Plant operators want inspection rounds done by a machine: it reads gauges, looks for hot spots and maps the site, on floors, gratings and steel stairs. They need a small tracked inspection robot with four tracked flippers, a lidar, an all-round ball camera and a pan-tilt head. It works only where there is no explosion hazard.

Anyone beside it, or the remote operator, must be able to stop it. Without power it must stay where it is on stairs, flippers included.

It takes the operators' present sensor kit:
- lidar with a 92 mm base, four M3 threads on a 44 mm square, and its window's middle 45.5 mm up
- zoom camera 78 × 46 × 49 mm
- thermal camera 26 × 26 × 26 mm, with a 24 mm lens
- ball camera 38 mm
- computer 102 × 112 × 37 mm

| Target | Value |
|---|---|
| Yearly volume | 40 |
| Width | at most 480 mm |
| Length, flippers stretched out / upright | at most 800 / 500 mm |
| Height at any head angle | at most 720 mm |
| Mass | at most 25 kg |
| Stairs | 180 mm rise, 250 mm going, always on two nosings |
| Slope, continuous | 25° |
| Speed on the level | at least 1.0 m/s |
| Run time | 2.5 h at 130 W mean draw, from 25.2 V |
| Flippers | together lift the robot off its main tracks |
| Pull on the sensor structure when lifted | 200 N upward |
| Head | 0.3 kg of cameras; pan ±135°, tilt −40° to +80° |
| Lidar's view straight ahead | not blocked by the robot down to 35° below level |
| Surroundings | 0 to 40 °C; dust and splash water (IP54) |

**Design reasoning**

**What the stairs ask**

The stairs rise at 36°, with nosings 308 mm apart along the slope. To lie on two at all times, the robot needs 616 mm of track on the ground.

At the 25 kg limit, with rolling resistance taken as a tenth of the load:
- Stairs: 245 N × sin 36° + 20 N = 164 N.
- 25° slope: 104 + 22 = 126 N.
- Flippers lifting the whole robot: each pair takes 123 N, 173 mm from its axle, so 21 N m.

**Layout**

| Choice | Taken | Alternative, and why it loses |
|---|---|---|
| Flipper length | 180 mm between axles: 286 + 2 × 173 = 632 mm on the ground | 140 mm gives 548 mm, less than two nosings |
| Flipper drives | one per end, both arms on one shaft | one per arm: each drive reaches 182 mm inward, and two on a side need 364 mm between axles 286 mm apart |
| Track motors | across the hull, at opposite corners | end to end at one axle: 2 × 120 mm in a hull 158 mm wide inside |
| Flipper tracks | pulley on the main wheel's hub | own motors: four more, with leads through turning joints |
| Sensor portal | across the box's diagonal, posts 254 mm apart | straight across: the posts hide the lidar's view square to the left and right |

With motors at opposite corners, the hull's two ends are the same module turned half round. The price of the shared shafts is that left and right flippers cannot move separately.

**Torque at each axis**

| Axis | Needs | Has |
|---|---|---|
| Main tracks, 70 mm pitch radius | 126 N on the slope, 164 N on stairs | 2 × 5 N m rated = 143 N; 2 × 10 N m peak = 286 N |
| Flipper pair | 21 N m for under 3 s | 20 N m rated, 32 N m peak |
| Tilt | 0.7 kg assumed at 50 mm = 0.34 N m | 0.6 N m rated |
| Pan | 0.2 N m on the stairs | 0.6 N m rated |

Each track motor gives 120 W at 4500 rpm, through 13:1 planetary and 30:60 spur gears. That is 173 rpm, or 1.27 m/s. Each flipper motor gives 40 W at 4700 rpm, through 26:1 and a 40:1 worm, so an arm swings at 27°/s.

**Flippers that hold, and give way**

The worm's lead angle is 4.3°, so the arms hold at rest. A spring-applied brake is there to hold them under vibration. A locked worm would break something when the robot drops onto a flipper, so the bronze wheel sits in a slip clutch: 8.3 kN × 0.12 × 2 faces × 19.3 mm = 38 N m. I size what follows for 39 N m on one arm, about 220 N at its tip.

- Shaft: a 15 mm tube with 12 mm hexagon ends. Taken as a 12 mm tube round the 8 mm thread, the hexagon sees 143 MPa in shear. Hence 42CrMo4.
- Arm: three 6 mm dowels on a 56 mm circle take 39 / (3 × 0.028) = 464 N each.
- Wheel bearings: two 6805, 30 mm apart. The tip load acts 96 mm outside the inner one, so the outer one takes 220 × 96 / 30 = 704 N, against a static rating of roughly 2.6 kN.

**Tracks that stay on**

The main tracks have no tensioner. Each is moulded 6.3 mm short and pulls about 125 N at 20 N/mm. Cones in the pulley bores stretch it as pulleys and track go on together. A V-rib keeps it in line, notched between the teeth so that only the band bends. Polyethylene slides back both runs.

A flipper's idler sits in a sliding yoke. A screw and a 15° wedge set the tension and take blows on the tip.

**What the lidar and the head see**

The lidar's window is 381 mm above the floor. Over a square box edge, 102 mm ahead and 320 mm high, its view ends 31° down. A ramp in that edge moves the robot's limit to the plate under the lidar, at 43°.

The head stands on the crossbar, above the lidar's window. The zoom pod hangs outside the pan servo's holder, so it can swing past it. Tilted up over the crossbar, the pod's cable boot reaches 83 mm below the tilt axis, and the cable needs 18 mm more to bend: 101 mm. The 70 mm yoke puts the axis 108 mm above the bar; a 46 mm one would leave 84 mm and stop the head at +35°.

**Pieces at 40 robots a year**

| Pieces | Material | Process, and what it asks |
|---|---|---|
| Arms, pulleys, box, covers, end panels, head shell | PA12 | laser sintering; openings for powder, reaming where dowels fit |
| Side plates, battery hatch | 6061-T6 | laser, then milling; seats in one set-up |
| Bearing carriers, worm housings | 6061-T6 | turning; milling |
| Floor, deck, tray, track frames | 5052-H32 | laser; the tray is bent |
| Wheel hubs, arm adapters, tip yokes | 7075-T6 | turning, milling; hard-anodised under seals and wedge |
| Flipper shafts, spur gears, worm shafts, clutch hubs | 42CrMo4 | turning; gears hobbed and hardened |
| Tracks | EPDM on polyamide cord and nylon cloth | pressed in moulds |
| Slides; tip idlers | HDPE; acetal | milling; turning |
| Posts, crossbar | 6063-T6 | sawn tube |
| Gaskets | foam, EPDM | cut from sheet |

Only the tracks get moulds, since nothing else can form rubber round cords. Motors, worm sets, bearings, seals, servos and battery are bought.

**Power, stop and leads**

The 353 Wh pack lasts 353 / 130 = 2.7 h. It feeds a 30 A main fuse and an isolator. A contactor then supplies two drive boards, each behind a 15 A fuse.

Stop button and radio stop are in series with the contactor's coil and with the supply of all four motor brakes. When either opens, the motors lose power and the brakes close, whatever the controllers do. The servos lose their supply too; they have no brakes, so a lug on the yoke catches the falling head at 47° down.

One plug on the deck feeds the sensor box. Two camera cables and the tilt servo's lead run from the head to the crossbar, with slack for the whole pan. The zoom cable, which swings furthest, has about 280 mm between strap and boot; they are never more than 220 mm apart.

**Assembly and service**

1. Set both worm drives on dowels in the floor, then the battery tray and boards.
2. Slide the side plates, with hubs and track motors, over the flipper shafts. Dowel and screw them down; add the end panels.
3. Push on the main tracks with their pulleys, then each flipper with its own pulley and track.
4. Close the deck; add box, lidar, portal and head.
5. Raise the battery on its hatch onto a blind-mate plug.

The battery comes out below after six screws. A flipper comes off as one unit. With box and deck off, a lid gives access to the clutch nut. Arm and adapter are reamed together and must stay a pair.

**Check against the brief**

| Target | Verdict |
|---|---|
| 40 a year | met: moulds for the tracks only |
| Width | met: 432 mm over the hub caps, of 480 |
| Length | met: about 708 mm of 800 with the idlers fully out; 442 mm of 500 upright |
| Height | met: about 673 mm of 720 at the worst tilt |
| Mass | budget 18 kg; the pieces add up to an estimated 20.7 kg. Under 25 kg, to be weighed |
| Stairs | ground length met, 632 mm; the pull of 164 N is above the rated 143 N but within peak; grip, balance and motor heating to be tested |
| 25° slope | met by calculation: 143 N against 126 N; motor and board heating to be tested |
| Speed | met: 1.27 m/s at 24 V, and 1.27 × 21 / 24 = 1.11 m/s on a nearly empty pack, against 1.0 |
| Run time | met by calculation with a new pack only: 2.7 h, or 353 Wh against 2.5 × 130 = 325 Wh. Not shown at 0 °C or for an aged pack: its capacity there must be measured, and a larger pack found if it is under 325 Wh |
| Lifting itself | met within peak torque, 21 of 32 N m, not rated, at 25 kg |
| Staying put without power | **missed** by the track brakes: each must hold 5.0 N m at the wheel just to balance 25 kg on the stairs. To stop it on the way down too, each must give 1.5 × 5.0 = 7.5 N m, or 7.5 / (13 × 2) = 0.29 N m on the motor's shaft, without tipping the robot forward. A brake that gives this has to be found, and its length worked out: a longer motor has 14 mm to the far side plate, with the sensor box's lead in between. Flippers: held by the worm at rest; should vibration free it, each brake needs 21 / (26 × 40) = 0.02 N m, which its maker has to confirm |
| Stop from beside it or from afar | stop button at the rear and radio stop; both to be tested. On stairs and slopes **missed** until the track brakes are found: a stop cuts the motors' power, and then only these brakes hold the robot |
| 200 N upward | crossbar about 15 MPa; printed corners, box and their screws to be tested. The whole robot pulls 203 N at 20.7 kg and 245 N at the 25 kg limit, so these parts must pass 1.5 × 245 = 368 N before anyone lifts it here; stronger ones cost mass |
| Sensor kit | **missed** at the ball camera: its holder's seat is 37.8 mm across for a 38 mm ball, and must be opened to 38.2 mm. The other units fit at the brief's sizes; their threads and pin holes, beyond the lidar's four, must be compared with the operators' own units |
| Head | met: pan ±150° for ±135°, tilt −45° to +90° for −40° to +80°, also with the zoom pod over the crossbar: 101 mm needed, 108 mm there |
| Lidar's view | met by box and plate: 43° from the window's middle, against 35°. How far down the lidar sees past its own base is to be tested |
| 0 to 40 °C | to be tested |
| IP54 | **missed** at the two servos, which have no seals; the rest to be tested. Sealed servos must replace them; fit, torque and price have to be checked |

Other trade-offs I accept:
- The battery hatch is only 11 mm off the floor and serves as skid plate. A drop onto a steel edge must be tested with a dummy pack; if the dent reaches it, the hatch must be of a stronger metal, not thicker: a nosing between the 6 mm cleats leaves only 11 − 6 = 5 mm under it.
- Only one flipper pair may fold in over the hull at a time.
- The head stands on the pan servo's own bearing, without a second one. On the stairs its weight pulls sideways with 4.0 N, which on the 70 mm yoke makes 0.28 N m, against 0.19 N m on a 46 mm one; the bearing's life on rough ground is to be tested.
- A flipper's tip runs 2.6 mm from the main track, and track tension uses up part of that. How much is left under the side load of a turn has to be worked out; if they can touch, the arm must be made stiffer.

The model that follows still has the unsealed servos, track and flipper brakes without a specified torque, and the tight ball camera seat. All of these hold up its release, as do the tests of portal and hatch.

design.py (build123d, millimetres) builds the pieces and their assembly, and ends with product, the parts list, where each made piece names the folder of its shop programs. Its other words: bodies: what moves as one, the first standing still; joins: how the copies of a body hold; joints: a tree, each at 0 in the pose drawn; couples: gears, screws, belts and cables; rolls: how it runs on the floor; cables: drawn only; order: each copy with the way it comes from, and how far; show: about six seconds of the product at work; along: threaded on before the wire is fixed; yearly: how many are made in a year; spec: the ratings, loads, sizes and flows of such a product; drives: what moves each axis; tools: tool points with their payload; tolerances: datums, sizes and fits that matter, by piece. Part 1 of 5:

FILE: design.py
"""Tracked inspection robot: two main tracks, four tracked flippers, lidar, ball camera and a pan-tilt head."""

import math

from build123d import *


# ---------------------------------------------------------------- axes and pose
AXLE_Z, WHEELBASE, ARM_L = 77, 286, 180
AXLE_X = WHEELBASE / 2
FRONT_UP, PAN, TILT = 42.5, 25, 13

# ---------------------------------------------------------------- tracks
PITCH_R, TIP_R, PULLEY_TEETH = 70, 21, 30
TRACK_W, MAIN_Y, FLIPPER_Y = 45, 127.5, 178.5
LAND, BACK, TOOTH_H, CLEAT_H = 1, 2, 4, 6  # band inside and outside its pitch line
TOOTH_ROOT, TOOTH_TOP, CLEAT_W, TEETH_A_CLEAT = 7.5, 4.5, 6.5, 3
RIB_H, RIB_ROOT, RIB_TOP = 6, 8, 4  # V-rib that keeps a track on its pulleys
RIB_LUG = (9, 7)  # the rib is notched down to the band between the teeth, which leaves lugs this long at root and crest
CARCASS_W, CORD_R, FACING = 41, 0.6, 0.4  # polyamide cords on the pitch line, and nylon cloth over the teeth
# The tracks are a stretch fit: they are moulded, and drawn, this far inside the line that they run on, and so 6.3 short. At 20 N a millimetre they pull 125 N;
# pulleys 0.3 off size, cords 0.3 off length and 25 K either way together change that by 55 N, and a track would need 12 of slack to jump its teeth
STRETCH = 1
TOOTH_R, IDLER_R = PITCH_R - LAND - TOOTH_H, TIP_R - LAND - TOOTH_H
TOOTH_STEP = 360 / PULLEY_TEETH
REAR_DOWN = math.degrees(math.asin((PITCH_R - TIP_R) / ARM_L))  # the lower run lies on the floor
TRACK_PHASE = (REAR_DOWN - FRONT_UP - TOOTH_STEP / 2) % TOOTH_STEP / 2  # all six tracks are in mesh

# ---------------------------------------------------------------- hull
HULL_Y, PLATE_T, PLATE_X, PLATE_HALF = 85, 6, 185, 58
HULL_IN, FLOOR_TOP, HULL_TOP = HULL_Y - PLATE_T, AXLE_Z - PLATE_HALF, AXLE_Z + PLATE_HALF
FLOOR_T, DECK_T, GASKET_T, GASKET_GAP, LID_X, LID_Y, LID_R = 3, 2, 3, 2, 195, 87, 3  # gasket of closed-cell foam, squeezed a third
DECK_TOP = HULL_TOP + GASKET_GAP + DECK_T
SEAM_Y, EDGE_XS, EDGE_THREAD = HULL_Y - PLATE_T / 2, (-165, -80, 0, 80, 165), 8
PLATE_DOWEL, PLATE_DOWEL_X, DECK_SPACER = (3, 8), 120, (4.5, 3.2)  # the dowels line up the two plates' hubs; the deck is screwed down hard on the spacers
NOSE_T, NOSE_Y, NOSE_ROUND, NOSE_CHIN, NOSE_WALL = 22, 88, 12, (20, 11), 3
NOSE_SCREW_ZS, NOSE_SEAT, NOSE_INSERT = (-35, 43), 8, (40, 5)
NOSE_HOLES, NOSE_GROOVE, NOSE_SEAM, SEAM = (30, -25), (18, 3), 74, 0.8  # SEAM: depth of a line in a face
OVAL_Z, OVAL_MOUTH, OVAL, OVAL_DEPTH, WINDOW_T = 22, (96, 42), (80, 28), 6, 3
EYE_HOLES, EYE_BOARD = [(-13, -13), (13, 13)], 1.6  # driving camera
PORT_D, PORT_Z, PORT_LEADS = 20, 32, (4, 3)  # cable way from the side box, and its two leads with their offset
PLATE_POCKETS = [(-35, -45, 35, 16), (-35, 20, -15, 50), (15, 20, 35, 50), (-104, -45, -52, 45), (52, -45, 104, -12), (52, 9, 104, 40)]
POCKET_R, POCKET_DEPTH = 6, 4
LEAD_D, LEAD_ZS, LEAD_CLIP, LEAD_CLIP_AT = 4, (1.5, 6.5), (8, 2, 3), (43, -7)  # the main leads along a side plate, from axle height; their clip's width, wall and tab, and its screw

# ---------------------------------------------------------------- wheel hubs, as distances from the middle plane
HUB_BEARING, SEAL = (25, 37, 7), (28, 38, 7)  # 6805; lip seal to DIN 3760
SEAT_FIT = 0.005  # k5 under every inner ring; the bushes are sold oversize for H7
OUTER_BEARING_Y, CARRIER_END, FLANGE_Y, WEB_Y, HUB_END = 109, 124, 126, 134, 172
SPIGOT_D, CARRIER_FLANGE_D, CARRIER_FLANGE_T, CARRIER_PCD = 46, 69, 5, 60
HUB_FLANGE_D, PULLEY_PCD, HUB_BORE, HUB_RELIEF, RING_SPACER = 52, 42, 16, 24.4, (25.1, 28)
FLANGE_WINDOW_D, FLANGE_WINDOW_PCD = 8, 40
INNER_BUSH, OUTER_BUSH, THRUST_WASHER = (15, 17, 12), (15, 19, 16), (15, 24, 1.5)
SHAFT_SEAL, SEAL_SINK = (15, 21, 3), 0.5  # double-lip seal in the hub's mouth; both bushes run behind it, in grease
CLIP_GROOVE, CLIP_T, CLIP_LAND = (23.9, 1.3), 1.2, 3.5  # DIN 471, 25
SKIRT_Y, SKIRT_R, PULLEY_SPLIT, PULLEY_END, PULLEY_BOSS, RIM_R, PULLEY_RIBS = 93, 64.4, 152, FLIPPER_Y + 7, 8, 62, 6
TOOTH_CORE = (130, 3.8)  # a hole along each tooth of a pulley: circle and diameter
PULLEY_WALL, PULLEY_RIB_T, PULLEY_WINDOWS, PULLEY_PLAY, PULLEY_WASHER = 3.5, 2.5, (85, 24), 0.05, (4.3, 9, 0.8)
PULLEY_LEAD_IN, PULLEY_TUBE = (2, 6), 12  # the cone in a pulley's bore draws the track tight as it goes on
# Each pulley screw clamps a hollow dowel into the hub's flange with 2.5 kN, metal on metal. The dowels pass reamed holes in both pulleys, and take 10 N m at 79 N each
HOLLOW_DOWEL, DOWEL_SINK, DOWEL_PLAY = (7, 4.3), 2, 0.02

# ---------------------------------------------------------------- track drive
MODULE, GEAR_TEETH, PINION_TEETH, BACKLASH = 1.5, 60, 30, 0.1
GEAR_L, GEAR_W, GEAR_BOSS, GEAR_RIM, GEAR_WEB, GEAR_HOLES, GEAR_HOLE_D, GEAR_HOLE_PCD = 12, 8, 36, 78, 4, 8, 16, 57
PINION_W, PINION_BOSS, PINION_BORE, PINION_RECESS = 9, (18, 8), 8, (36, 4, 1)  # the recess: diameter, depth, corners
GEAR_Y, SLIP, TIGHT = HULL_IN - GEAR_L, 0.02, 0.02  # play of a sliding seat, interference of a pressed one
HUB_KEY, KEYSEAT_DEPTH, KEYWAY_DEPTH, MOTOR_KEY = (10, 6, 4), 2.5, 1.7, (14, 3, 1.2)  # DIN 6885
MOTOR_RISE, GEAR_CENTRES = 28, MODULE * (GEAR_TEETH + PINION_TEETH) / 2
MOTOR_AT = (-GEAR_CENTRES * math.cos(math.radians(MOTOR_RISE)), GEAR_CENTRES * math.sin(math.radians(MOTOR_RISE)))
MOTOR_D, MOTOR_L, MOTOR_PILOT, MOTOR_PCD, MOTOR_Y, MOTOR_PLATE_T = 42, 120, 25, 35, 55, 3
SPACERS = [(-30, 50), (-61, -2), (-88, 50)]  # from the axle
SPACER_D, SPACER_SPIGOT, SPACER_PILOT, SPACER_BORE, SPIGOT_PLAY = 12, (8, 2), 6, 4.3, 0.04  # the spigots at both ends set the gears' centres
SPACER_L = HULL_IN - MOTOR_Y - MOTOR_PLATE_T
GUARD_GAP, GUARD_WALL, GUARD_END, GUARD_TOP = 1.5, 1.5, 38, 54  # the gear guard, off the teeth; it ends this far past the axle, where the end panel takes over

# ---------------------------------------------------------------- flipper drive
SHAFT_D, SHAFT_BORE, SHAFT_PLAY, HEX_AF, HEX_PLAY, SHAFT_THREAD = 15, 7, 0.07, 12, 0.05, (8, 17)  # 0.02 of hard chrome leaves 0.03 of play
SHAFT_NOSE, SHAFT_CONE, ADAPTER_MOUTH = 13.6, (174, 176.5), (15.5, 4)  # the seal's lips clear the hexagon and ride up a cone of 15 degrees
END_FLOAT = 0.2
ADAPTER_Y, ADAPTER_D, ADAPTER_FLANGE, ADAPTER_PCD = HUB_END + END_FLOAT + THRUST_WASHER[2], 22, (68, 4), 56
ARM_DOWEL, KEY_WAY_D = (6, 16), 11  # three dowels take 39 N m at 465 N each; the pulley's screws are reached through the key ways
WORM_Y, WORM_D, WHEEL_TEETH, WHEEL_W, WORM_L, WORM_BACKLASH = 56, 20, 40, 15, 28, 0.14  # catalogue worm set, 40 centres, as in a size 040 worm gearbox
WHEEL_WEB, WHEEL_RECESS, WHEEL_RIM = 6, 51, 2.2
WORM_CENTRES, WORM_LEAD = (WORM_D + MODULE * WHEEL_TEETH) / 2, math.pi * MODULE
WORM_ANGLE = math.degrees(math.atan(MODULE / WORM_D))
WORM_BEARING, WORM_SEAT, WORM_COLLAR, WORM_STUB, WORM_FLAT = (10, 26, 8), 21, 13, (8, 12), 0.6  # 7000 AC, face to face; 1.3 kN of thrust is 0.3 of their static rating
WORM_END, WORM_FLOAT, WORM_HUB, WORM_PIN = WORM_SEAT + WORM_BEARING[2], 0.05, 14, (3, -17.5)
WORM_SHIM = (19, 26, 0.3)  # DIN 988, under the cap; its thickness is picked at assembly to give the bearings their float
HOUSING_HALF, HOUSING_W, HOUSING_WALL, HOUSING_R, WHEEL_ROOM, HOUSING_NOSE, NOSE_HALF = 37, 38, 4, 10, 66, 67, 18
HOUSING_Y, COUPLING_ROOM, NECK_HOLE, COVER_T, COVER_PITCH, COVER_EAR = WORM_Y - HOUSING_W / 2, 22, 25, 2, 29, (27, 4.5)
CLUTCH_WINDOW, CLUTCH_LID, CLUTCH_LID_SCREWS = (45, 8.5), (58, 20, 1.5), (24, 6)  # over the clutch nut, for hook spanner and grease; it is reached with the deck off
HOUSING_FEET, HOUSING_DOWEL, HOUSING_DOWELS = (30, 15), (4, 8), [(-15, -15), (15, 15)]
COUPLING, COUPLING_HUB, COUPLING_X, COUPLING_SCREWS, KEY_HOLE = (20, 30), 10, -31, (-36, -56), 6  # each shaft ends with its hub
END_CAP, END_CAP_PCD, CAP_FLAT = (40, 2.5), 33, NOSE_HALF - 0.5
FLIP_MOTOR_D, FLIP_MOTOR_L, FLIP_PILOT, FLIP_PCD, FLIP_SHAFT, FLANGE_T, FLANGE_PITCH = 32, 112, 16, 26, (6, 19), 3, 14
CLUTCH_D, SLEEVE_D, SLEEVE_AF, DISC_T, CLUTCH_FLANGE_T, PRESS_PLATE_T = 50, 24, 20.5, 1.5, 4, 3
# Three disc springs in series, each pressed 0.95, put 8.3 kN on two greased linings (friction 0.12, mean radius 19.3), which slip at 39 N m;
# with 0.15 worn off each lining they slip at 35, still over the drive's peak
DISC_SPRING, SPRING_FITTED, SPRINGS, LOCKNUT, NUT_TAKE_UP = (25.4, 50, 2.5), 2.95, 3, (20, 32, 6), 1  # DIN 2093, 3.9 free; KM4
NECK_Y, PIN_Y, PIN_D, ENCODER, ENCODER_RING, ENCODER_EARS = 17, 23, 5, (40, 9), (30, 0.5), 24  # the encoder's ring, and the air gap round it
PIN_L = 22  # ISO 8752; both ends lie sunk in the clutch hub, so the encoder's ring slides over them
WHEEL_Y = WORM_Y - WHEEL_W / 2
PRESS_Y = WHEEL_Y + WHEEL_WEB + DISC_T
NUT_Y = PRESS_Y + PRESS_PLATE_T + SPRINGS * SPRING_FITTED
SLEEVE_END, CLUTCH_END, THREAD_RELIEF = NUT_Y - NUT_TAKE_UP, NUT_Y + LOCKNUT[2] + 0.2, (18.6, 2)

# ---------------------------------------------------------------- flipper arms, from the middle of their track
WEB_HALF, WEB_START, WEB_GAP, PULLEY_ROOM, ROOT_R, ROOT_Z, ROOT_T = 11, 50, 0.5, 71, 62, 11.5, 12
WEB_END = 167  # the web's horns end blunt either side of the idler, 1.8 thick at least
ROOT_BEAM, ROOT_DISC_T, ROOT_WINDOWS = (35, 28, 34), 3, (95, 22)  # under the cap
# The track pulls inboard of the arm's root. A haunch in the pulley's dish, a neck over its rim and a ribbed bulkhead in the hollow keep the arm straight
HAUNCH_X, HAUNCH_HALF, HAUNCH_FOOT, HAUNCH_NECK = 22, 30, (58, 3.5), (61, 8.5)  # foot and neck: radius and height
BULKHEAD_HALF, ARM_RIB_X, ARM_RIB_Y, ARM_RIB_T = 22, 100, 17, 4
SPINE = [(48, 31), (70, 22), (100, 15), (130, 12), (155, 11.5), (172, 11.5)]  # along the arm, half width
SPINE_MID, SPINE_TOP = 9, 25
SPINE_HOLLOW = [(82, 15), (100, 12), (134, 9)]
TIP_DISC_R, TIP_DISC_Z, TIP_DISC_T, TIP_BOSS_R, FORK_HALF = 22, 22.9, 3, 13, 18.3
TIP_IN, TIP_OUT = 3.5, 2  # the idler's travel: in, the track is slack; out, it pulls 200 N
TIP_TRAVEL, TIP_SLOT_X, TIP_EYE, TIP_LIP = TIP_IN + TIP_OUT, (TIP_OUT - TIP_IN) / 2, 8.2, 2
# The tip axle is screwed into a yoke that slides in the arm. A jack screw, turned through a hole in the arm's inner side, drives a self-locking wedge behind it
SLIDER_W, SLIDER_LEG, SLIDER_NOSE, SLIDER_BRIDGE, SLIDER_R, SLIDER_RAMP_END, SLIDER_HOLE = 8, 3, 5, 17.5, 3, 10, 4.3
WEDGE_ANGLE, WEDGE_L, WEDGE_T, WEDGE_Z, JACK_X, JACK_KEY = 15, 14, 12, 2.5, 4, 4  # the screw stands JACK_X from the wedge's back
TIP_BEARING, IDLER_HALF, AXLE_COLLAR, AXLE_THREAD = (8, 22, 7), 17, 11, 9  # 608
CAP_R, CAP_RIM, CAP_H, CAP_WALL, CAP_SEAT, CAP_EYE, PEG_PCD, PEG_D = 69, 3, 14.5, 4.5, 4, 9.5, 90, 5
CAP_BUSH, CAP_BUSH_FLANGE, CAP_WASHER = 13, (20, 1.5), (8.4, 16, 1.6)  # the screw, at 15 N m, clamps the bush on the shaft's end, steel on steel; its flange only keeps the adapter on
CAP_Y, DOME_R = FLIPPER_Y + ROOT_Z + ROOT_T, (CAP_R**2 + (CAP_H - CAP_RIM) ** 2) / (2 * (CAP_H - CAP_RIM))
SPIRAL = [(7, 100, 20, 4, 3), (9.5, 50, -15, 4, 4), (13, 12, -42, 3.6, 7), (20, -20, -58, 3, 18), (32, -40, -68, 2.6, 36), (46, -52, -76, 1.8, 42), (65, -62, -84, -0.4, 24)]  # radius, angle, heading, depth, width
SPIRAL_FLANK = 4

# ---------------------------------------------------------------- between the wheels, from axle height
FRAME_Y, FRAME_T, FRAME_X, FRAME_TOP, FRAME_FOOT = 129, 3, 84, 59, 57
SLIDE_W, SLIDE_BACK, SLIDE_GAP, SLIDE_XS, SLIDE_Z, LOWER_SLIDE_Z = 22, 47, 0.2, (-76.5, -25.5, 25.5, 76.5), 54, 51.5
SLIDE_RAMP, SLIDE_GROOVE, SLIDE_LIP, SLIDE_THREAD, SLIDE_POCKET = (10, 3), (8, 2.5), 11, 10, (40, 8, 14)  # each slide's lip reaches past the frame
UPPER_SLIDE_W = SLIDE_LIP + 2 * (FRAME_Y - MAIN_Y)  # its running face is centred on the track
SIDE_BOX_X, SIDE_BOX_SCREWS = 50, (43, 39)
COVER_X, COVER_TOP, COVER_FOOT, SIDE_COVER_T, COVER_SCALLOP = 58, 44, -55, 8, (27, 7)
DIAL_Z, DIAL_D, DIAL_BODY, DIAL_FLAT, DIAL_FLANGE, DIAL_DEPTH = -16, 47, 40, 18.5, (52, 2), 34
DIAL_SEAL_T, DIAL_SEAT, COVER_STEP_Z = 1.5, 1.2, 33  # the cover squeezes the gasket by a fifth
COVER_SCREWS, COVER_DRAINS, COVER_SEAT = [(-18.5, 16), (18.5, 16), (-33.5, -18), (33.5, -18)], [(-31, -30), (31, -30)], 3

# ---------------------------------------------------------------- inside the hull
# The pack's 28 upright 18650 cells stand in eight staggered rows of four and three, 131 x 74, in walls of 2; its screws go in beside the short rows,
# and the 12 behind the front wall hold fuse, protection board and socket
BATTERY, BATTERY_R, BATTERY_SCREWS = (148, 78, 70), 10, (48, 33)
BATTERY_PLUG, BATTERY_PLUG_AT, BATTERY_BLADES, BATTERY_PLUG_SCREWS = (9, 28, 12), (68, -17), (5, 20, 8), 8  # it mates as the pack goes up
HATCH_WAY, HATCH, HATCH_T, HATCH_RAMP, HATCH_POCKET = (152, 82, 12), (174, 111), 5, 3.5, (136, 54, 2)  # the pocket keeps a dent off the pack
HATCH_SEAL, HATCH_SEAL_R, HATCH_SEAL_W, HATCH_SEAL_T, HATCH_GROOVE = (165, 93), 8, 4, 3, (5, 2)  # closed-cell foam, squeezed a third
HATCH_SCREW_XS, HATCH_SCREW_Y = (-48, 0, 48), 50.5
HATCH_Z = FLOOR_TOP - FLOOR_T - HATCH_T
TRAY_T, TRAY_BEND, TRAY_LEG_X, TRAY_LEG_W, TRAY_FOOT_X, TRAY_WING, TRAY_NUTS = 2, 2, 75, 60, 99, (57, 72), (91.5, 20)
TRAY_H, TRAY_WINDOWS = 68, [((s * 17, s * 36), (34, 44)) for s in (-1, 1)]
BOARD_T, BOARD_HOLE, SHORT_STANDOFF, TALL_STANDOFF = 1.6, 3.2, 8, 25
SOCKET_PEG, PEG_BACK, PEG_PITCH = 3, 4.7, 10.7  # Micro-Fit 3.0
FEED_HOLE, FEED_PITCH = 2.15, 6  # for the 1.5 mm2 leads that are soldered into a drive board
DRIVE_BOARD, DRIVE_HOLES, DRIVE_BOARD_Y = (92, 68), (42, 30), 36
GAP_PAD, GAP_PAD_AT = (18, 39, 7), (13, 1.6)  # under the half bridges; squeezed to 6, it leads their heat into the tray
DRIVE_SOCKETS = {"supply": (-16, -28), "bus": (-31, -21), "phases": (31, -5), "brake": (31, -16), "halls": (29, -26), "motor": (-46, -6), "turns": (-46, -19), "angle": (46, -12)}
POWER_BOARD, POWER_HOLES = (110, 60), (51, 22)
POWER_SOCKETS = {"battery": (18, -30), "isolator": (0, -30), "drive 1": (-16, -30), "bus 1": (-31, -30), "payload": (40, -30),
                 "charge": (0, 30), "contactor": (-19, 30), "coil": (-37, 30), "drive 2": (16, 30), "bus 2": (31, 30)}
CONTACTOR, CONTACTOR_AT, CONTACTOR_EARS = (36, 40, 40), (73, 60), 25
DECK_SOCKET, SOCKET_HOLE, SOCKET_PITCH, PLUG_TOP = (122, -33), 20, 9.9, 81  # M23 flange socket

# ---------------------------------------------------------------- payload box, from the middle of its foot
PAYLOAD_X, BOX_X, BOX_Y, BOX_FLOOR, BOX_TOP, BOX_WALL, PANEL_T, PLINTH_Y = 3, 99, 112, 22, 181, 3, 1.5, 76
RAMP_Y, RAMP_X, RAMP_Z = 75, 38, 137
RAMP_SEAM, PANEL_RIM, PANEL_SEAL = 0.55, (7, 4), (1.5, 4, 3, 2)  # part of the way down the ramp; inset, width, thickness and groove of the panels' foam gasket
BOX_CLEAR = 3.8  # M3 holes in the side panels and rear cover, for 0.6 of scatter across the sintered box
PANEL_SCREWS = [(-87.5, 43), (87.5, 43), (-87.5, 168), (87.5, 168), (-29, 32)]
GUSSET_Y, GUSSET_W, GUSSET = 71, 21, [(0, 0), (29, 0), (29, 25), (0, 53)]
FEET, FOOT_T = (115, 63), 6
TAIL_X, TAIL_Y, TAIL_LOW, TAIL_KNEE, TAIL_TOP, TAIL_WALL, TAIL_SLOT = -179, 100, 9, 50, 134, 2.5, (-151, 36, 38, 2)
TAIL_SCREWS, STOP_AT, STOP_BAND = [(-88, 34), (88, 34), (-88, 105), (88, 105)], (-145, -22), (60, 5)
TAIL_SLOPE = math.degrees(math.atan2(TAIL_TOP - TAIL_KNEE, -BOX_X - TAIL_X))
FAN, FAN_AT, FAN_PITCH, ROUTER, ROUTER_AT, ROUTER_EARS = (40, 10), (-58, 75), 16, (74, 60, 25), (38, 58), 41
FILTER_T, VENT_X, VENT_SLOTS, VENT_MAT, VENT_MOUTH = 6, 58, (30, 4, 11), (40, 114, 5), (110, 8)  # the fan blows filtered air in, which leaves through the plinth
INLET_AT, TAIL_PORT, TAIL_PORT_D = (6, 57), (0, 104), 24  # cable ways in the front and the rear wall
TAIL_WAYS = {"router": (6, 108, 4), "stop": (0, 104, 3), "fan": (-6, 104, 3.4)}  # y, z, d in the rear wall's grommet
INLET_D, LIDAR_WAY_D, HEAD_WAY_D = 24, 16, 13  # each passes its lead's inner plug and takes a slit grommet
DAMPERS, DAMPER, DAMPER_Z, SHELF, SHELF_T = (72, 88), (15, 15), 27, (160, 192), 1.5
SHELF_TOP = DAMPER_Z + DAMPER[1] + SHELF_T
COMPUTER, COMPUTER_AT, SWITCH, SWITCH_AT, RADIO, RADIO_AT = (102, 112, 37), (-27, -20), (70, 36, 22), (-42, 62), (32, 50, 20), (11, 64)
COMPUTER_PORTS = {"thermal": (-44, -52), "ball 1": (-32, -66), "ball 2": (-18, -66), "network": (-16, 24), "supply": (14, -48), "usb": (14, -30)}
SWITCH_PORTS = {"lidar": (-68, 66), "router": (-55, 66), "zoom": (-42, 66), "network": (-29, 66), "supply": (-15, 66)}
PAYLOAD_BOARD, PAYLOAD_BOARD_AT = (50, 156), (54, 2)
PAYLOAD_HOLES = [(s * 21, y) for s in (-1, 1) for y in (-74, -13, 74)]
PAYLOAD_SOCKETS = {"inlet": (25, 4), "computer": (-18, -34), "usb": (-19, -1), "servos": (-19, -60), "fan": (-19, 10), "stop": (-19, 20), "radio": (-19, 33), "switch": (-19, 56)}
ENTRY_AT, ENTRY, ENTRY_XS, LIDAR_WAY = (-80, -77), (29, 9), (-10, -4.5, 0.7, 5.5, 10), (-85, -60)  # cable entries in the roof

# ---------------------------------------------------------------- lidar and portal
ROOF_Z = DECK_TOP + BOX_TOP
LIDAR_PLATE, LIDAR_STEP, LIDAR_FOOT_T, LIDAR_PLATE_T, LIDAR_PLATE_R = 110, 98, 6, 15, 8
LIDAR_POCKET, LIDAR_PLATE_SCREWS, LIDAR_SINK, LIDAR_SCREWS, LIDAR_DOWEL, LIDAR_PINS = (90, 70, 11), (30, 42), (8, 5), (22, 22), (3, 8), 28
LIDAR_BASE, LIDAR_WINDOW, LIDAR_CAP, LIDAR_FLUTES, LIDAR_FINS = (92, 31), (79, 29), (85, 24), 22, 36
LIDAR_PLUG, LIDAR_PLUG_Z, LIDAR_PLUG_ANGLE = (14, 29), 15, 220
LIDAR_BLANK = (7, 8)  # flutes left out at the front
TUBE, TUBE_WALL, BAR_ANGLE, BAR_HALF, BAR_TOP, CORNER_STUB, SPIGOT_L = 20, 2, 50, 127, 502, 16, 35
POST_AT = (BAR_HALF * math.cos(math.radians(BAR_ANGLE)), BAR_HALF * math.sin(math.radians(BAR_ANGLE)))
POST_SOCKET, POST_SCREW_ZS, CORNER_SCREW = 80, (10, 26), 28
POST_L, BAR_L = BAR_TOP - TUBE - ROOF_Z + POST_SOCKET, 2 * (BAR_HALF - CORNER_STUB)
BAR_SCREW_S = BAR_L / 2 - 12
SENSOR_S = -5  # pan axis and ball camera along the crossbar
BALL_D, BALL_Z, RING_R, RING_T, BALL_BLOCK, BALL_LUG, BALL_SCREWS = 37.6, 458, 22, 13, (39, 17), 26, (6, 34)
BALL_PLUG, BALL_LEAD_Z, WRAP_S, WRAP = 12, 460, -67, (13, 11)
STRAP_W, STRAP_T, STRAP_ZS, BAR_STRAP_S = 14, 1.5, (362, 469), -52

# ---------------------------------------------------------------- pan and tilt
SERVO, SERVO_AXIS, HORN, HORN_PCD = (46.5, 28.5, 34), 11.25, (20.5, 2), 16  # XM430 bus servo
SERVO_TAIL, SERVO_SIDE_XS, SERVO_SIDE_Z = SERVO[0] - SERVO_AXIS, (4, 28), 6
MOUNT_ENDS, MOUNT_FLOOR, MOUNT_WALL, MOUNT_GUSSET, MOUNT_TABS, MOUNT_SCREW_Z, MOUNT_WINDOW = (-17, 37), 2, 2, (18, 16), (-21, 41), -6, (8, 22, 10)
HORN_Z = BAR_TOP + MOUNT_FLOOR + SERVO[2] + HORN[1]
YOKE_H, YOKE_W, YOKE_T, YOKE_BEND, YOKE_EYE = 70, 24, 2, 2, 8  # so high that the zoom pod and its cable clear the crossbar at any pan and tilt
YOKE_LUG = (21, -5, 1.5)  # ahead of, below and above the tilt axis: it catches the unpowered head 47 degrees down
YOKE_HALF = SERVO[2] / 2 + HORN[1]
HEAD_WALL, FACE_T, BRIDGE_T, BRIDGE_RIB = 2, 2.5, 5, (3.5, 4)
ZOOM_SIDE, THERMAL_SIDE = -42, 24  # inner faces; the deep pod swings outside the pan mount
ZOOM_POD, ZOOM_CHAMFER = (-64, 57, 71, -43, 24), 4  # rear, front, width, bottom, top
THERMAL_POD = (-36, 36, 50, -30, 30)
ZOOM_Z, ZOOM_GLASS, ZOOM_GLASS_T, ZOOM_SCREWS, ZOOM_SCREW_Z, ZOOM_BLOCK = -9.5, 42, 2, (-8, 8), 10, (78, 46, 49)
THERMAL_Z, THERMAL_LENS, THERMAL_CORE, LAMP_Z, LAMP_D = -8, (24, 15), (26, 26), 16.5, 16
FACE_BORDER, FACE_SCREW_INSET = (3, 1), 8  # raised border round each face
MOUTH_RIM, FACE_SEAL, FACE_GROOVE = (6, 4), (3, 3), (3.6, 2)  # width and depth of a pod's rim, of its foam gasket, squeezed a third
LENS_RING, LENS_GLAND, LENS_BOSS, WEEP_D = 2.5, (28, 3.4), (32, 6.5), 2  # O-ring round the thermal lens, squeezed a fifth; a weep hole in each pod's floor

# ---------------------------------------------------------------- screws
# Machine screws and the clutch nut go in with medium thread locker, which also seals those through the hull; nuts have a nylon insert.
PITCH = {2: 0.4, 2.5: 0.45, 3: 0.5, 4: 0.7, 5: 0.8, 8: 1.25}
CLEAR = {2: 2.4, 2.5: 2.9, 3: 3.4, 4: 4.5, 5: 5.5, 8: 8.5}
CLINCH = {3: (4.2, 6.3, 1.5), 4: (5.4, 7.9, 2), 5: (6.4, 8.7, 2)}  # shank, body, height
TAPPING_HOLE, TAPPING_CLEAR = 2.8, 3.8  # for ST3.5
INSERT_L, STANDOFF_D, SUNK = 4, 4.2, 2.24  # SUNK: a countersink, in screw diameters
# Of each pair of dowels one stands in a reamed hole, the other in a slot of its own width (H8) that points at that hole, so their distance may be 0.5 off either way
DOWEL_SLOT, SLOT_DEPTH = 1, 6  # between the centres of a slot's ends; depth of a blind one
EDGE_BREAK = 0.3  # milled edges that a hand meets, and the mouths of the dowels' holes and slots
PRINT_PLAY = 0.3  # on each side of what goes into a sintered piece

UP, DOWN = (Align.CENTER, Align.CENTER, Align.MIN), (Align.CENTER, Align.CENTER, Align.MAX)
PX, NX, PY, NY, PZ, NZ = (1, 0, 0), (-1, 0, 0), (0, 1, 0), (0, -1, 0), (0, 0, 1), (0, 0, -1)
CUT = Mode.SUBTRACT


# ================================================================ patterns and features
def polar(r, angle):
    return r * math.cos(math.radians(angle)), r * math.sin(math.radians(angle))


def circle_of(count, pcd, start=0, centre=(0, 0)):
    return [(centre[0] + x, centre[1] + y) for x, y in (polar(pcd / 2, start + k * 360 / count) for k in range(count))]


def four(x, y, centre=(0, 0)):
    return [(centre[0] + a * x, centre[1] + b * y) for a in (-1, 1) for b in (-1, 1)]


def spot(point, out):
    """A place on a face; its z points out of the face."""
    return Location(Plane(origin=point, z_dir=out))


def level(points, z, out=PZ):
    return [spot((x, y, z), out) for x, y in points]


def rod(d, z0, z1, mode=Mode.ADD):
    with Locations((0, 0, z0)):
        Cylinder(d / 2, z1 - z0, align=UP, mode=mode)


def block(x0, x1, y0, y1, z0, z1, mode=Mode.ADD):
    with Locations(((x0 + x1) / 2, (y0 + y1) / 2, (z0 + z1) / 2)):
        Box(abs(x1 - x0), abs(y1 - y0), abs(z1 - z0), mode=mode)


def drilled(places, d, depth):
    with Locations(*places):
        Cylinder(d / 2, depth, align=DOWN, mode=CUT)


def dowel_slot(pair, out, d):
    """The mouth of the slot for the second of two dowels, on a face that looks along out."""
    first, second = (Vector(p) for p in pair)
    with BuildSketch(Plane(second, second - first, out), mode=Mode.PRIVATE) as slot:
        SlotCenterToCenter(DOWEL_SLOT, d)
    return slot.sketch


def tapped(places, d, depth):
    """A blind thread; the drill goes three pitches deeper."""
    drilled(places, d, depth)
    drilled(places, d - PITCH[d], depth + 3 * PITCH[d])


def countersunk(places, d, depth):
    """For ISO 10642."""
    drilled(places, CLEAR[d], depth)
    with Locations(*places):
        Cone(CLEAR[d] / 2, SUNK * d / 2, (SUNK * d - CLEAR[d]) / 2, align=DOWN, mode=CUT)


def for_insert(places, d, depth=INSERT_L + 2):
    drilled(places, d + 1, depth)


def stepped(steps, end, inside=False, edge=0.5):
    """The (r, z) line of a shaft or bore whose diameters (d, z) each begin at their z; ends and shoulders are chamfered."""
    way = 1 if inside else -1
    line = [(steps[0][0] / 2 + way * edge, steps[0][1]), (steps[0][0] / 2, steps[0][1] + edge)]
    for (a, _), (b, z) in zip(steps, steps[1:]):
        c = min(edge, abs(a - b) / 5)
        line += [(a / 2, z - c), (a / 2 + way * c, z), (b / 2, z)] if (b - a) * way > 0 else [(a / 2, z), (b / 2 + way * c, z), (b / 2, z + c)]
    return line + [(steps[-1][0] / 2, end - edge), (steps[-1][0] / 2 + way * edge, end)]


def turned(outside, bore=None):
    """The half section between an outer line and a bore's line."""
    with BuildSketch(Plane.XZ, mode=Mode.PRIVATE) as half:
        Polygon(*outside, *(bore or [(0, outside[0][1]), (0, outside[-1][1])])[::-1], align=None)
    return half.sketch


def loop(big, small, length):
    """The room inside a band round two wheels, the first at the origin."""
    lean = 90 - math.degrees(math.asin((big - small) / length))
    (ax, ay), (bx, by) = polar(big, lean), polar(small, lean)
    with BuildSketch(mode=Mode.PRIVATE) as room:
        with BuildLine():
            ThreePointArc((ax, ay), (-big, 0), (ax, -ay))
            Line((ax, -ay), (length + bx, -by))
            ThreePointArc((length + bx, -by), (length + small, 0), (length + bx, by))
            Line((length + bx, by), (ax, ay))
        make_face()
    return room.sketch


def band_round(circles):
    """The outline drawn taut round circles (x, y, r) that are listed anticlockwise."""
    ends = []
    for (x0, y0, r0), (x1, y1, r1) in zip(circles, circles[1:] + circles[:1]):
        normal = math.degrees(math.atan2(y1 - y0, x1 - x0) - math.acos((r0 - r1) / math.hypot(x1 - x0, y1 - y0)))
        ends.append(normal)
    on = lambda c, angle: (c[0] + polar(c[2], angle)[0], c[1] + polar(c[2], angle)[1])
    with BuildSketch(mode=Mode.PRIVATE) as shape:
        with BuildLine():
            for k, c in enumerate(circles):
                turn = (ends[k] - ends[k - 1]) % 360
                ThreePointArc(on(c, ends[k - 1]), on(c, ends[k - 1] + turn / 2), on(c, ends[k]))
                Line(on(c, ends[k]), on(circles[(k + 1) % len(circles)], ends[k]))
        make_face()
    return shape.sketch


def involute(teeth, backlash, pitch_r, addendum=MODULE):
    """A wheel's outline with 20 degree teeth, one of them on +x."""
    base, tip, root = pitch_r * math.cos(math.radians(20)), pitch_r + addendum, pitch_r - 1.25 * MODULE
    inv = lambda r: math.tan(a := math.acos(min(base / r, 1))) - a
    half = lambda r: math.degrees((math.pi * pitch_r / teeth - backlash) / 2 / pitch_r + inv(pitch_r) - inv(r))
    low, step = max(base, root + 0.4), 360 / teeth
    foot = half(low) + math.degrees(0.4 / root)
    with BuildSketch(mode=Mode.PRIVATE) as wheel:
        with BuildLine():
            for a in (k * step for k in range(teeth)):
                for way in (-1, 1):
                    Line(polar(root, a + way * foot), polar(low, a + way * half(low)))
                    ThreePointArc(*(polar(r, a + way * half(r)) for r in (low, (low + tip) / 2, tip)))
                ThreePointArc(polar(tip, a - half(tip)), polar(tip, a), polar(tip, a + half(tip)))
                Line(polar(root, a + foot), polar(root, a + step - foot))
        make_face()
    return wheel.sketch


# ================================================================ hull
SEAM_SCREWS = [(x, s * SEAM_Y) for x in EDGE_XS for s in (-1, 1)] + four(PLATE_X + NOSE_INSERT[1], NOSE_INSERT[0])
CARRIER_HOLES, PULLEY_HOLES, FLANGE_WINDOWS = circle_of(6, CARRIER_PCD), circle_of(6, PULLEY_PCD, 30), circle_of(6, FLANGE_WINDOW_PCD)
PLATE_TAPS = [(s * AXLE_X + x, y) for s in (-1, 1) for x, y in CARRIER_HOLES] + four(*SIDE_BOX_SCREWS)
PLATE_SPACERS, PLATE_CLIPS = [(AXLE_X + x, y) for x, y in SPACERS], [(s * LEAD_CLIP_AT[0], LEAD_CLIP_AT[1]) for s in (1, -1)]
PLATE_EDGE_HOLES = [((x, s * PLATE_HALF, PLATE_T / 2), (0, s, 0)) for x in EDGE_XS for s in (-1, 1)] + [((s * PLATE_X, y, PLATE_T / 2), (s, 0, 0)) for y in NOSE_SCREW_ZS for s in (-1, 1)]
HOUSING_SCREWS = [(s * x, s * y) for s in (1, -1) for x, y in four(*HOUSING_FEET, (AXLE_X, -WORM_Y))]
HOUSING_PINS = [(s * (AXLE_X + x), s * (-WORM_Y - y)) for s in (1, -1) for x, y in HOUSING_DOWELS]
CONTACTOR_SCREWS = [(CONTACTOR_AT[0] + s * CONTACTOR_EARS, CONTACTOR_AT[1]) for s in (-1, 1)]
HATCH_SCREWS, PLATE_PINS = [(x, s * HATCH_SCREW_Y) for x in HATCH_SCREW_XS for s in (-1, 1)], four(PLATE_DOWEL_X, SEAM_Y)
PLATE_PIN_HOLES = [(s * PLATE_DOWEL_X, -PLATE_HALF, PLATE_T / 2) for s in (-1, 1)]
DECK_NUTS, SOCKET_SCREWS = four(*FEET, (PAYLOAD_X, 0)), four(SOCKET_PITCH, SOCKET_PITCH, DECK_SOCKET)


def side_plate_blank():
    with BuildSketch(mode=Mode.PRIVATE) as blank:
        Rectangle(2 * PLATE_X, 2 * PLATE_HALF)
        with Locations((0, PORT_Z)):
            Circle(PORT_D / 2, mode=CUT)
    return blank.sketch


def make_side_plate():
    with BuildPart() as plate:
        extrude(side_plate_blank(), PLATE_T)
        with Locations((-AXLE_X, 0), (AXLE_X, 0)):
            Hole(SPIGOT_D / 2)
        with BuildSketch(Plane.XY.offset(PLATE_T)):
            for x0, y0, x1, y1 in PLATE_POCKETS:
                with Locations(((x0 + x1) / 2, (y0 + y1) / 2)):
                    RectangleRounded(x1 - x0, y1 - y0, POCKET_R)
        extrude(amount=-POCKET_DEPTH, mode=CUT)
        drilled(level(PLATE_TAPS + PLATE_SPACERS, PLATE_T), 4, PLATE_T)
        drilled(level(PLATE_SPACERS, PLATE_T), *SPACER_SPIGOT)
        drilled(level(PLATE_CLIPS, PLATE_T), 3, PLATE_T)
        tapped([spot(*hole) for hole in PLATE_EDGE_HOLES], 3, EDGE_THREAD + 1)
        drilled([spot(PLATE_PIN_HOLES[0], NY)], *PLATE_DOWEL)
        extrude(dowel_slot(PLATE_PIN_HOLES, NY, PLATE_DOWEL[0]), -SLOT_DEPTH, mode=CUT)
    return plate.part


def lid_blank(holes=()):
    with BuildSketch(mode=Mode.PRIVATE) as blank:
        RectangleRounded(2 * LID_X, 2 * LID_Y, LID_R)
        for points, d in [(SEAM_SCREWS, CLEAR[3]), *holes]:
            with Locations(*points):
                Circle(d / 2, mode=CUT)
    return blank.sketch


def floor_blank():
    with BuildSketch(mode=Mode.PRIVATE) as blank:
        add(lid_blank([(HOUSING_SCREWS + four(*TRAY_NUTS) + CONTACTOR_SCREWS, CLEAR[4])]))
        RectangleRounded(*HATCH_WAY, mode=CUT)
    return blank.sketch


def make_floor():
    with BuildPart() as floor:
        extrude(floor_blank(), FLOOR_T)
        drilled(level(HOUSING_PINS, FLOOR_T), HOUSING_DOWEL[0], FLOOR_T)
        drilled(level(PLATE_PINS, FLOOR_T), PLATE_DOWEL[0], FLOOR_T)
        drilled(level(HATCH_SCREWS, FLOOR_T), CLINCH[3][0], FLOOR_T)
    return floor.part


def make_deck():
    with BuildPart() as deck:
        extrude(lid_blank([(DECK_NUTS, CLINCH[5][0]), ([DECK_SOCKET], SOCKET_HOLE), (SOCKET_SCREWS, CLEAR[3])]), DECK_T)
    return deck.part


def make_deck_gasket():
    with BuildPart() as gasket:
        with BuildSketch():
            add(lid_blank([(SEAM_SCREWS, DECK_SPACER[0])]))
            RectangleRounded(2 * PLATE_X, 2 * (HULL_IN - 1), LID_R, mode=CUT)
        extrude(amount=GASKET_T)
    return gasket.part


def make_end_panel():
    top, (chin, chin_depth), glass = PLATE_HALF, NOSE_CHIN, NOSE_T - OVAL_DEPTH
    with BuildPart() as panel:
        with BuildSketch(Plane.YZ) as side:
            Polygon((-top, 0), (top, 0), (top, NOSE_T), (chin - top, NOSE_T), (-top, NOSE_T - chin_depth), align=None)
            fillet(side.vertices().group_by(Axis.X)[-1].sort_by(Axis.Y)[-1], NOSE_ROUND)
        extrude(amount=NOSE_Y, both=True)
        fillet([e for e in panel.edges() if abs(e.center().X) > NOSE_Y - 0.1 and e.center().Z > NOSE_T - chin_depth], 2.5)
        with BuildSketch(Plane.YZ):  # hollow behind
            inside = NOSE_T - NOSE_WALL
            Polygon((8 - top, 0), (top - 8, 0), (top - 8, inside - 4), (top - 12, inside), (chin - top + 1, inside), (8 - top, inside - 7), align=None)
        extrude(amount=HULL_IN - 2, both=True, mode=CUT)
        for s in (-1, 1):  # lips that locate it between the side plates
            block(s * (HULL_IN - 2), s * (HULL_IN - PRINT_PLAY), -30, 30, -3, 0)
        with BuildSketch(Plane.XY.offset(glass - WINDOW_T - 3)):
            with Locations((0, OVAL_Z)):
                Ellipse(OVAL_MOUTH[0] / 2 + 2, OVAL_MOUTH[1] / 2 + 2)
        extrude(amount=OVAL_DEPTH + WINDOW_T)
        block(-NOSE_GROOVE[0] / 2 - 3, NOSE_GROOVE[0] / 2 + 3, 6 - top + 6, OVAL_Z, inside - 4, inside + 0.5)
        with Locations(*[(x, OVAL_Z + y) for x, y in EYE_HOLES]):
            rod(6, EYE_BOARD, inside + 0.5)
        with Locations(*[(s * NOSE_HOLES[0], NOSE_HOLES[1]) for s in (-1, 1)]):
            rod(10, 10, inside + 0.5)
        with BuildSketch(Plane.XY.offset(NOSE_T)):  # shallow funnel under the window
            with BuildLine():
                ThreePointArc((-13, chin - top - 6), (-27, -10), (-45, 14))
                Line((-45, 14), (45, 14))
                ThreePointArc((45, 14), (27, -10), (13, chin - top - 6))
                Line((13, chin - top - 6), (-13, chin - top - 6))
            make_face()
        extrude(amount=-0.8, mode=CUT)
        block(-NOSE_GROOVE[0] / 2, NOSE_GROOVE[0] / 2, -top, OVAL_Z, NOSE_T - NOSE_GROOVE[1], NOSE_T, CUT)
        for s in (-1, 1):  # seams beside the cheeks
            block(s * NOSE_SEAM, s * (NOSE_SEAM + 2 * SEAM), chin - top - 2, top - NOSE_ROUND + 4, NOSE_T - SEAM, NOSE_T, CUT)
        for z, (a, b) in ((glass, OVAL), (NOSE_T, OVAL_MOUTH)):
            with BuildSketch(Plane.XY.offset(z)):
                with Locations((0, OVAL_Z)):
                    Ellipse(a / 2, b / 2)
        loft(mode=CUT)
        with BuildSketch(Plane.XY.offset(glass)):
            with Locations((0, OVAL_Z)):
                Ellipse(OVAL[0] / 2 - 0.5, OVAL[1] / 2 - 0.5)
        extrude(amount=-WINDOW_T, mode=CUT)
        drilled(level([(0, OVAL_Z)], glass), 16, glass)
        drilled(level([(x, OVAL_Z + y) for x, y in EYE_HOLES], EYE_BOARD, NZ), 1.8, 7)
        drilled(level([(s * NOSE_HOLES[0], NOSE_HOLES[1]) for s in (-1, 1)], NOSE_T), 4.5, 9)
        screws = [(s * SEAM_Y, y) for s in (-1, 1) for y in NOSE_SCREW_ZS]
        drilled(level(screws, NOSE_T), 6.2, NOSE_T - NOSE_SEAT)
        drilled(level(screws, NOSE_SEAT), CLEAR[3], NOSE_SEAT)
        for x, y in four(NOSE_INSERT[0], top):
            block(x - 4, x + 4, y - math.copysign(7, y), y - math.copysign(11, y), 0, NOSE_INSERT[1] + 4)
        for_insert([spot((x, y, NOSE_INSERT[1]), (0, y, 0)) for x, y in four(NOSE_INSERT[0], top)], 3, 9)
    return panel.part


def make_window():
    with BuildPart() as window:
        with BuildSketch():
            Ellipse(OVAL[0] / 2 - 0.8, OVAL[1] / 2 - 0.8)
        extrude(amount=WINDOW_T)
    return window.part


# ================================================================ wheel hubs and track drive
CARRIER_L, SEAT_Z = CARRIER_END - HULL_IN, OUTER_BEARING_Y - HULL_IN
CARRIER_OUT = stepped([(SPIGOT_D - 0.03, 0), (CARRIER_FLANGE_D, PLATE_T), (SPIGOT_D - 2, PLATE_T + CARRIER_FLANGE_T)], CARRIER_L)
CARRIER_IN = stepped([(HUB_BEARING[1] - TIGHT, 0), (HUB_BEARING[1] - 3, HUB_BEARING[2]), (HUB_BEARING[1] - TIGHT, SEAT_Z), (SEAL[1], CARRIER_L - SEAL[2])], CARRIER_L, inside=True)
HUB_START = {"drive": GEAR_Y - CLIP_LAND, "idler": HULL_IN - CLIP_LAND}
SHAFT_SEAL_Y = HUB_END - SEAL_SINK - SHAFT_SEAL[2]
OUTER_BUSH_Y = SHAFT_SEAL_Y - SEAL_SINK - OUTER_BUSH[2]


def make_bearing_carrier():
    with BuildPart() as carrier:
        revolve(turned(CARRIER_OUT, CARRIER_IN), Axis.Z)
        drilled(level(CARRIER_HOLES, PLATE_T + CARRIER_FLANGE_T), CLEAR[4], CARRIER_FLANGE_T)
    return carrier.part


def hub_lines(kind):
    y0, d = HUB_START[kind], HUB_BEARING[0]
    nose = stepped([(d - SLIP, 0)], HULL_IN - y0)[:2] + [((d - SLIP) / 2, HULL_IN - CLIP_GROOVE[1] - y0), ((d + SEAT_FIT) / 2, HULL_IN - y0)]  # the bearings slide over it
    outside = [(d + SEAT_FIT, 0), (SEAL[0], OUTER_BEARING_Y + HUB_BEARING[2] - y0), (HUB_FLANGE_D, FLANGE_Y - y0), (d - PULLEY_PLAY, WEB_Y - y0)]
    bore = [(INNER_BUSH[1], 0), (HUB_BORE, INNER_BUSH[2]), (OUTER_BUSH[1], OUTER_BUSH_Y - y0), (SHAFT_SEAL[1], SHAFT_SEAL_Y - y0)]
    return nose + stepped(outside, HUB_END - y0)[2:], stepped(bore, HUB_END - y0, inside=True, edge=0.3)


def hub_grooves(kind):
    """The circlip's groove, and the reliefs that leave a tight seat only under each bearing: name, from, to, diameter."""
    y0, (d, width) = HUB_START[kind], CLIP_GROOVE
    grooves = [("circlip groove, DIN 471", CLIP_LAND - width, CLIP_LAND, d), ("relief between the bearings", HULL_IN + HUB_BEARING[2] + 1 - y0, OUTER_BEARING_Y - 1 - y0, HUB_RELIEF)]
    return grooves + [("relief behind the gear", HULL_IN - width - y0, HULL_IN - y0, HUB_RELIEF)] * (kind == "drive")


def hub(kind):
    with BuildPart() as part:
        revolve(turned(*hub_lines(kind)), Axis.Z)
        for _, z0, z1, d in hub_grooves(kind):
            with BuildSketch(Plane.XY.offset(z0)):
                Circle(HUB_BEARING[0])
                Circle(d / 2, mode=CUT)
            extrude(amount=z1 - z0, mode=CUT)
        for points, d, depth in ((PULLEY_HOLES, 4, WEB_Y - FLANGE_Y), (PULLEY_HOLES, HOLLOW_DOWEL[0], DOWEL_SINK), (FLANGE_WINDOWS, FLANGE_WINDOW_D, WEB_Y - FLANGE_Y)):
            drilled(level(points, WEB_Y - HUB_START[kind]), d, depth)
        if kind == "drive":
            with BuildSketch(Plane.YZ.offset(HUB_BEARING[0] / 2 - KEYSEAT_DEPTH)):
                with Locations((0, CLIP_LAND + GEAR_L / 2)):
                    SlotOverall(HUB_KEY[0], HUB_KEY[1], rotation=90)
            extrude(amount=KEYSEAT_DEPTH, mode=CUT)
    return part.part


def make_drive_hub():
    return hub("drive")

def make_idler_hub():
    return hub("idler")


RING_SPACER_L = SEAT_Z - HUB_BEARING[2]
RING_SPACER_OUT, RING_SPACER_IN = stepped([(RING_SPACER[1], 0)], RING_SPACER_L, edge=0.2), stepped([(RING_SPACER[0], 0)], RING_SPACER_L, inside=True, edge=0.3)


def make_bearing_spacer():  # between a hub's inner rings
    with BuildPart() as spacer:
        revolve(turned(RING_SPACER_OUT, RING_SPACER_IN), Axis.Z)
    return spacer.part


DOWEL_L = PULLEY_SPLIT + PULLEY_BOSS - WEB_Y + DOWEL_SINK
DOWEL_OUT = stepped([(HOLLOW_DOWEL[0] - DOWEL_PLAY, 0)], DOWEL_L, edge=0.3)


def make_pulley_dowel():
    with BuildPart() as dowel:
        revolve(turned(DOWEL_OUT), Axis.Z)
        Hole(HOLLOW_DOWEL[1] / 2)
    return dowel.part


GEAR_BORE = HUB_BEARING[0]


def gear_lines(stock=0.0):
    """The blank; stock stays in the bore for grinding."""
    return stepped([(MODULE * (GEAR_TEETH + 2), 0), (GEAR_BOSS, GEAR_W), (28.6, GEAR_L - 1.5)], GEAR_L, edge=0.3), stepped([(GEAR_BORE - 2 * stock, 0)], GEAR_L, inside=True)


def pinion_lines(stock=0.0):
    length = PINION_BOSS[1] + PINION_W
    return stepped([(PINION_BOSS[0], 0), (MODULE * (PINION_TEETH + 2), PINION_BOSS[1])], length, edge=0.3), stepped([(PINION_BORE + SLIP - 2 * stock, 0)], length, inside=True)


GEAR_WINDOWS = circle_of(GEAR_HOLES, GEAR_HOLE_PCD, 30)


def make_track_gear():
    with BuildPart() as gear:
        revolve(turned(*gear_lines()), Axis.Z)
        extrude(involute(GEAR_TEETH, BACKLASH, MODULE * GEAR_TEETH / 2), GEAR_L, dir=PZ, mode=Mode.INTERSECT)
        with BuildSketch(Plane.XY.offset(GEAR_WEB)):
            Circle(GEAR_RIM / 2)
            Circle(GEAR_BOSS / 2 + 1, mode=CUT)
        extrude(amount=GEAR_W, mode=CUT)
        drilled(level(GEAR_WINDOWS, GEAR_WEB), GEAR_HOLE_D, GEAR_WEB)
        block(0, HUB_BEARING[0] / 2 + KEYWAY_DEPTH, -HUB_KEY[1] / 2, HUB_KEY[1] / 2, 0, GEAR_L, CUT)
    return gear.part


def make_track_pinion():
    length = PINION_BOSS[1] + PINION_W
    with BuildPart() as pinion:
        revolve(turned(*pinion_lines()), Axis.Z)
        extrude(involute(PINION_TEETH, BACKLASH, MODULE * PINION_TEETH / 2), length, dir=PZ, mode=Mode.INTERSECT)
        with BuildSketch(Plane.XY.offset(length)):
            Circle(PINION_RECESS[0] / 2)
            Circle(PINION_BOSS[0] / 2, mode=CUT)
        extrude(amount=-PINION_RECESS[1], mode=CUT)
        fillet(pinion.edges(Select.LAST).filter_by(GeomType.CIRCLE).group_by(Axis.Z)[0], PINION_RECESS[2])
        block(0, PINION_BORE / 2 + MOTOR_KEY[2] + 0.2, -MOTOR_KEY[1] / 2, MOTOR_KEY[1] / 2, 0, length, CUT)
        drilled([spot((0, PINION_BOSS[0] / 2, PINION_BOSS[1] / 2), PY)], 3, PINION_BOSS[0] / 2)
    return pinion.part


MOTOR_FEET = [(x - MOTOR_AT[0], y - MOTOR_AT[1]) for x, y in SPACERS]
MOTOR_HOLES = circle_of(4, MOTOR_PCD)


def motor_plate_blank():
    right, low, left = [(x, y, SPACER_D / 2 + 1) for x, y in MOTOR_FEET]
    rim = (0, 0, MOTOR_D / 2 + 3)
    with BuildSketch(mode=Mode.PRIVATE) as blank:
        add(band_round([right, left, rim, low, rim]))
        with Locations(*MOTOR_HOLES):
            Circle(CLEAR[4] / 2, mode=CUT)
    return blank.sketch


def make_motor_plate():
    with BuildPart() as plate:
        extrude(motor_plate_blank(), MOTOR_PLATE_T, dir=PZ)
        drilled(level([(0, 0)], MOTOR_PLATE_T), MOTOR_PILOT + SLIP, MOTOR_PLATE_T)
        drilled(level(MOTOR_FEET, MOTOR_PLATE_T), SPACER_PILOT, MOTOR_PLATE_T)
    return plate.part


SPACER_OUT = stepped([(SPACER_PILOT - SPIGOT_PLAY, 0.5 - MOTOR_PLATE_T), (SPACER_D, 0), (SPACER_SPIGOT[0] - SPIGOT_PLAY, SPACER_L)], SPACER_L + SPACER_SPIGOT[1] - 0.3, edge=0.3)


def make_motor_spacer():
    with BuildPart() as spacer:
        revolve(turned(SPACER_OUT), Axis.Z)
        Hole(SPACER_BORE / 2)
    return spacer.part


def make_gear_guard():  # it hangs on the motor's spacers, between side plate and motor plate
    low, top, eye = PRINT_PLAY, SPACER_L - PRINT_PLAY, SPACER_D + 2 * PRINT_PLAY
    rooms = [(centre, MODULE * (teeth + 2) + 2 * GUARD_GAP) for centre, teeth in (((0, 0), GEAR_TEETH), (MOTOR_AT, PINION_TEETH))]
    with BuildPart() as guard:
        with BuildSketch(Plane.XY.offset(top)):
            for centre, d in rooms:
                with Locations(centre):
                    Circle(d / 2 + GUARD_WALL)
            with Locations(*SPACERS):
                Circle(eye / 2 + 2 * GUARD_WALL)
        extrude(amount=low - top)
        for (centre, d), height in zip(rooms, (top - GUARD_WALL, top)):
            drilled(level([centre], height), d, SPACER_L)
        drilled(level(SPACERS, top), eye, SPACER_L)
        drilled(level([(0, 0)], top), SHAFT_D + 2 * GUARD_GAP, GUARD_WALL)
        block(GUARD_END, PITCH_R, -PITCH_R, PITCH_R, 0, top, CUT)
        for x, _ in SPACERS[::2]:  # the upper eyes are open toward the deck's nuts and gasket
            block(x - SPACER_D, x + SPACER_D, GUARD_TOP, PITCH_R, 0, top, CUT)
        block(-2 * PITCH_R, PITCH_R, GUARD_TOP, PITCH_R, 0, 2 * GUARD_GAP, CUT)
    return guard.part


# ================================================================ pulleys and tracks
PULLEY_R = PITCH_R - LAND
GROOVE = [(PULLEY_R - RIB_H - 0.5, RIB_TOP / 2 + 0.3), (PULLEY_R + 1, RIB_ROOT / 2 + 0.8)]  # radius and half width of the way for the track's rib
MAIN_MID, FLIPPER_MID, BACKING_R = MAIN_Y - WEB_Y, FLIPPER_Y - PULLEY_SPLIT, GROOVE[0][0] - 2.2


def pulley_teeth(z0, z1, middle):
    """Cuts the tooth gaps, the holes in the teeth, and the groove."""
    flank = [(PULLEY_R + 1, TOOTH_ROOT / 2 + 0.9), (PULLEY_R - TOOTH_H - 0.3, TOOTH_TOP / 2 + 0.3)]
    with BuildSketch(Plane.XY.offset(z0), mode=Mode.PRIVATE) as gaps:
        with PolarLocations(0, PULLEY_TEETH):
            Polygon(*[(r, -half) for r, half in flank[::-1]], *flank, align=None)
        with PolarLocations(TOOTH_CORE[0] / 2, PULLEY_TEETH, TOOTH_STEP / 2):
            Circle(TOOTH_CORE[1] / 2)
    extrude(gaps.sketch, z1 - z0, dir=PZ, mode=CUT)
    revolve(turned([(r, middle + half) for r, half in GROOVE], [(r, middle - half) for r, half in GROOVE]), Axis.Z, mode=CUT)


def pulley_ribs(outline):
    """Radial ribs of this (r, z) outline, one at each screw."""
    for angle in range(30, 360, 360 // PULLEY_RIBS):
        with BuildSketch(Plane.XZ.rotated((0, 0, angle)), mode=Mode.PRIVATE) as rib:
            Polygon(*outline, align=None)
        extrude(rib.sketch, PULLEY_RIB_T / 2, both=True)


def pulley_hub(high, length):
    """The tubes for a pulley's dowels, the sleeve that centres it, and the windows in its web."""
    bore, (flare, cone) = HUB_BEARING[0] / 2, PULLEY_LEAD_IN
    rod(2 * bore + 7, 0, length)
    with Locations(*PULLEY_HOLES):
        rod(PULLEY_TUBE, 0, high)
    drilled(level(PULLEY_HOLES, high), HOLLOW_DOWEL[0], high)
    revolve(turned([(bore + flare, 0), (bore, cone), (bore, length)]), Axis.Z, mode=CUT)
    drilled(level(circle_of(PULLEY_RIBS, PULLEY_WINDOWS[0]), TRACK_W), PULLEY_WINDOWS[1], TRACK_W)


def make_main_pulley():
    mid, hem, boss = MAIN_MID, SKIRT_Y - WEB_Y, PULLEY_SPLIT - WEB_Y
    low, top = mid - TRACK_W / 2, mid + TRACK_W / 2
    with BuildPart() as pulley:
        with BuildSketch(Plane.XZ):
            Polygon((0, 0), (BACKING_R - 0.5, 0), (BACKING_R, mid - 2), (RIM_R, mid - 4.5), (RIM_R, hem), (SKIRT_R - 1, hem), (SKIRT_R, hem + 1), (SKIRT_R, low),  # smooth skirt toward the hull, kept under the tooth roots
                    (PULLEY_R, low), (PULLEY_R, top), (RIM_R, top), (RIM_R, PULLEY_WALL), (0, PULLEY_WALL), align=None)
        revolve(axis=Axis.Z)
        pulley_ribs([(HUB_BEARING[0] / 2, 1), (RIM_R + 1, 1), (RIM_R + 1, top - 3), (HUB_BEARING[0] / 2, top - 3)])
        pulley_teeth(low, top, mid)
        pulley_hub(boss, boss)
    return pulley.part
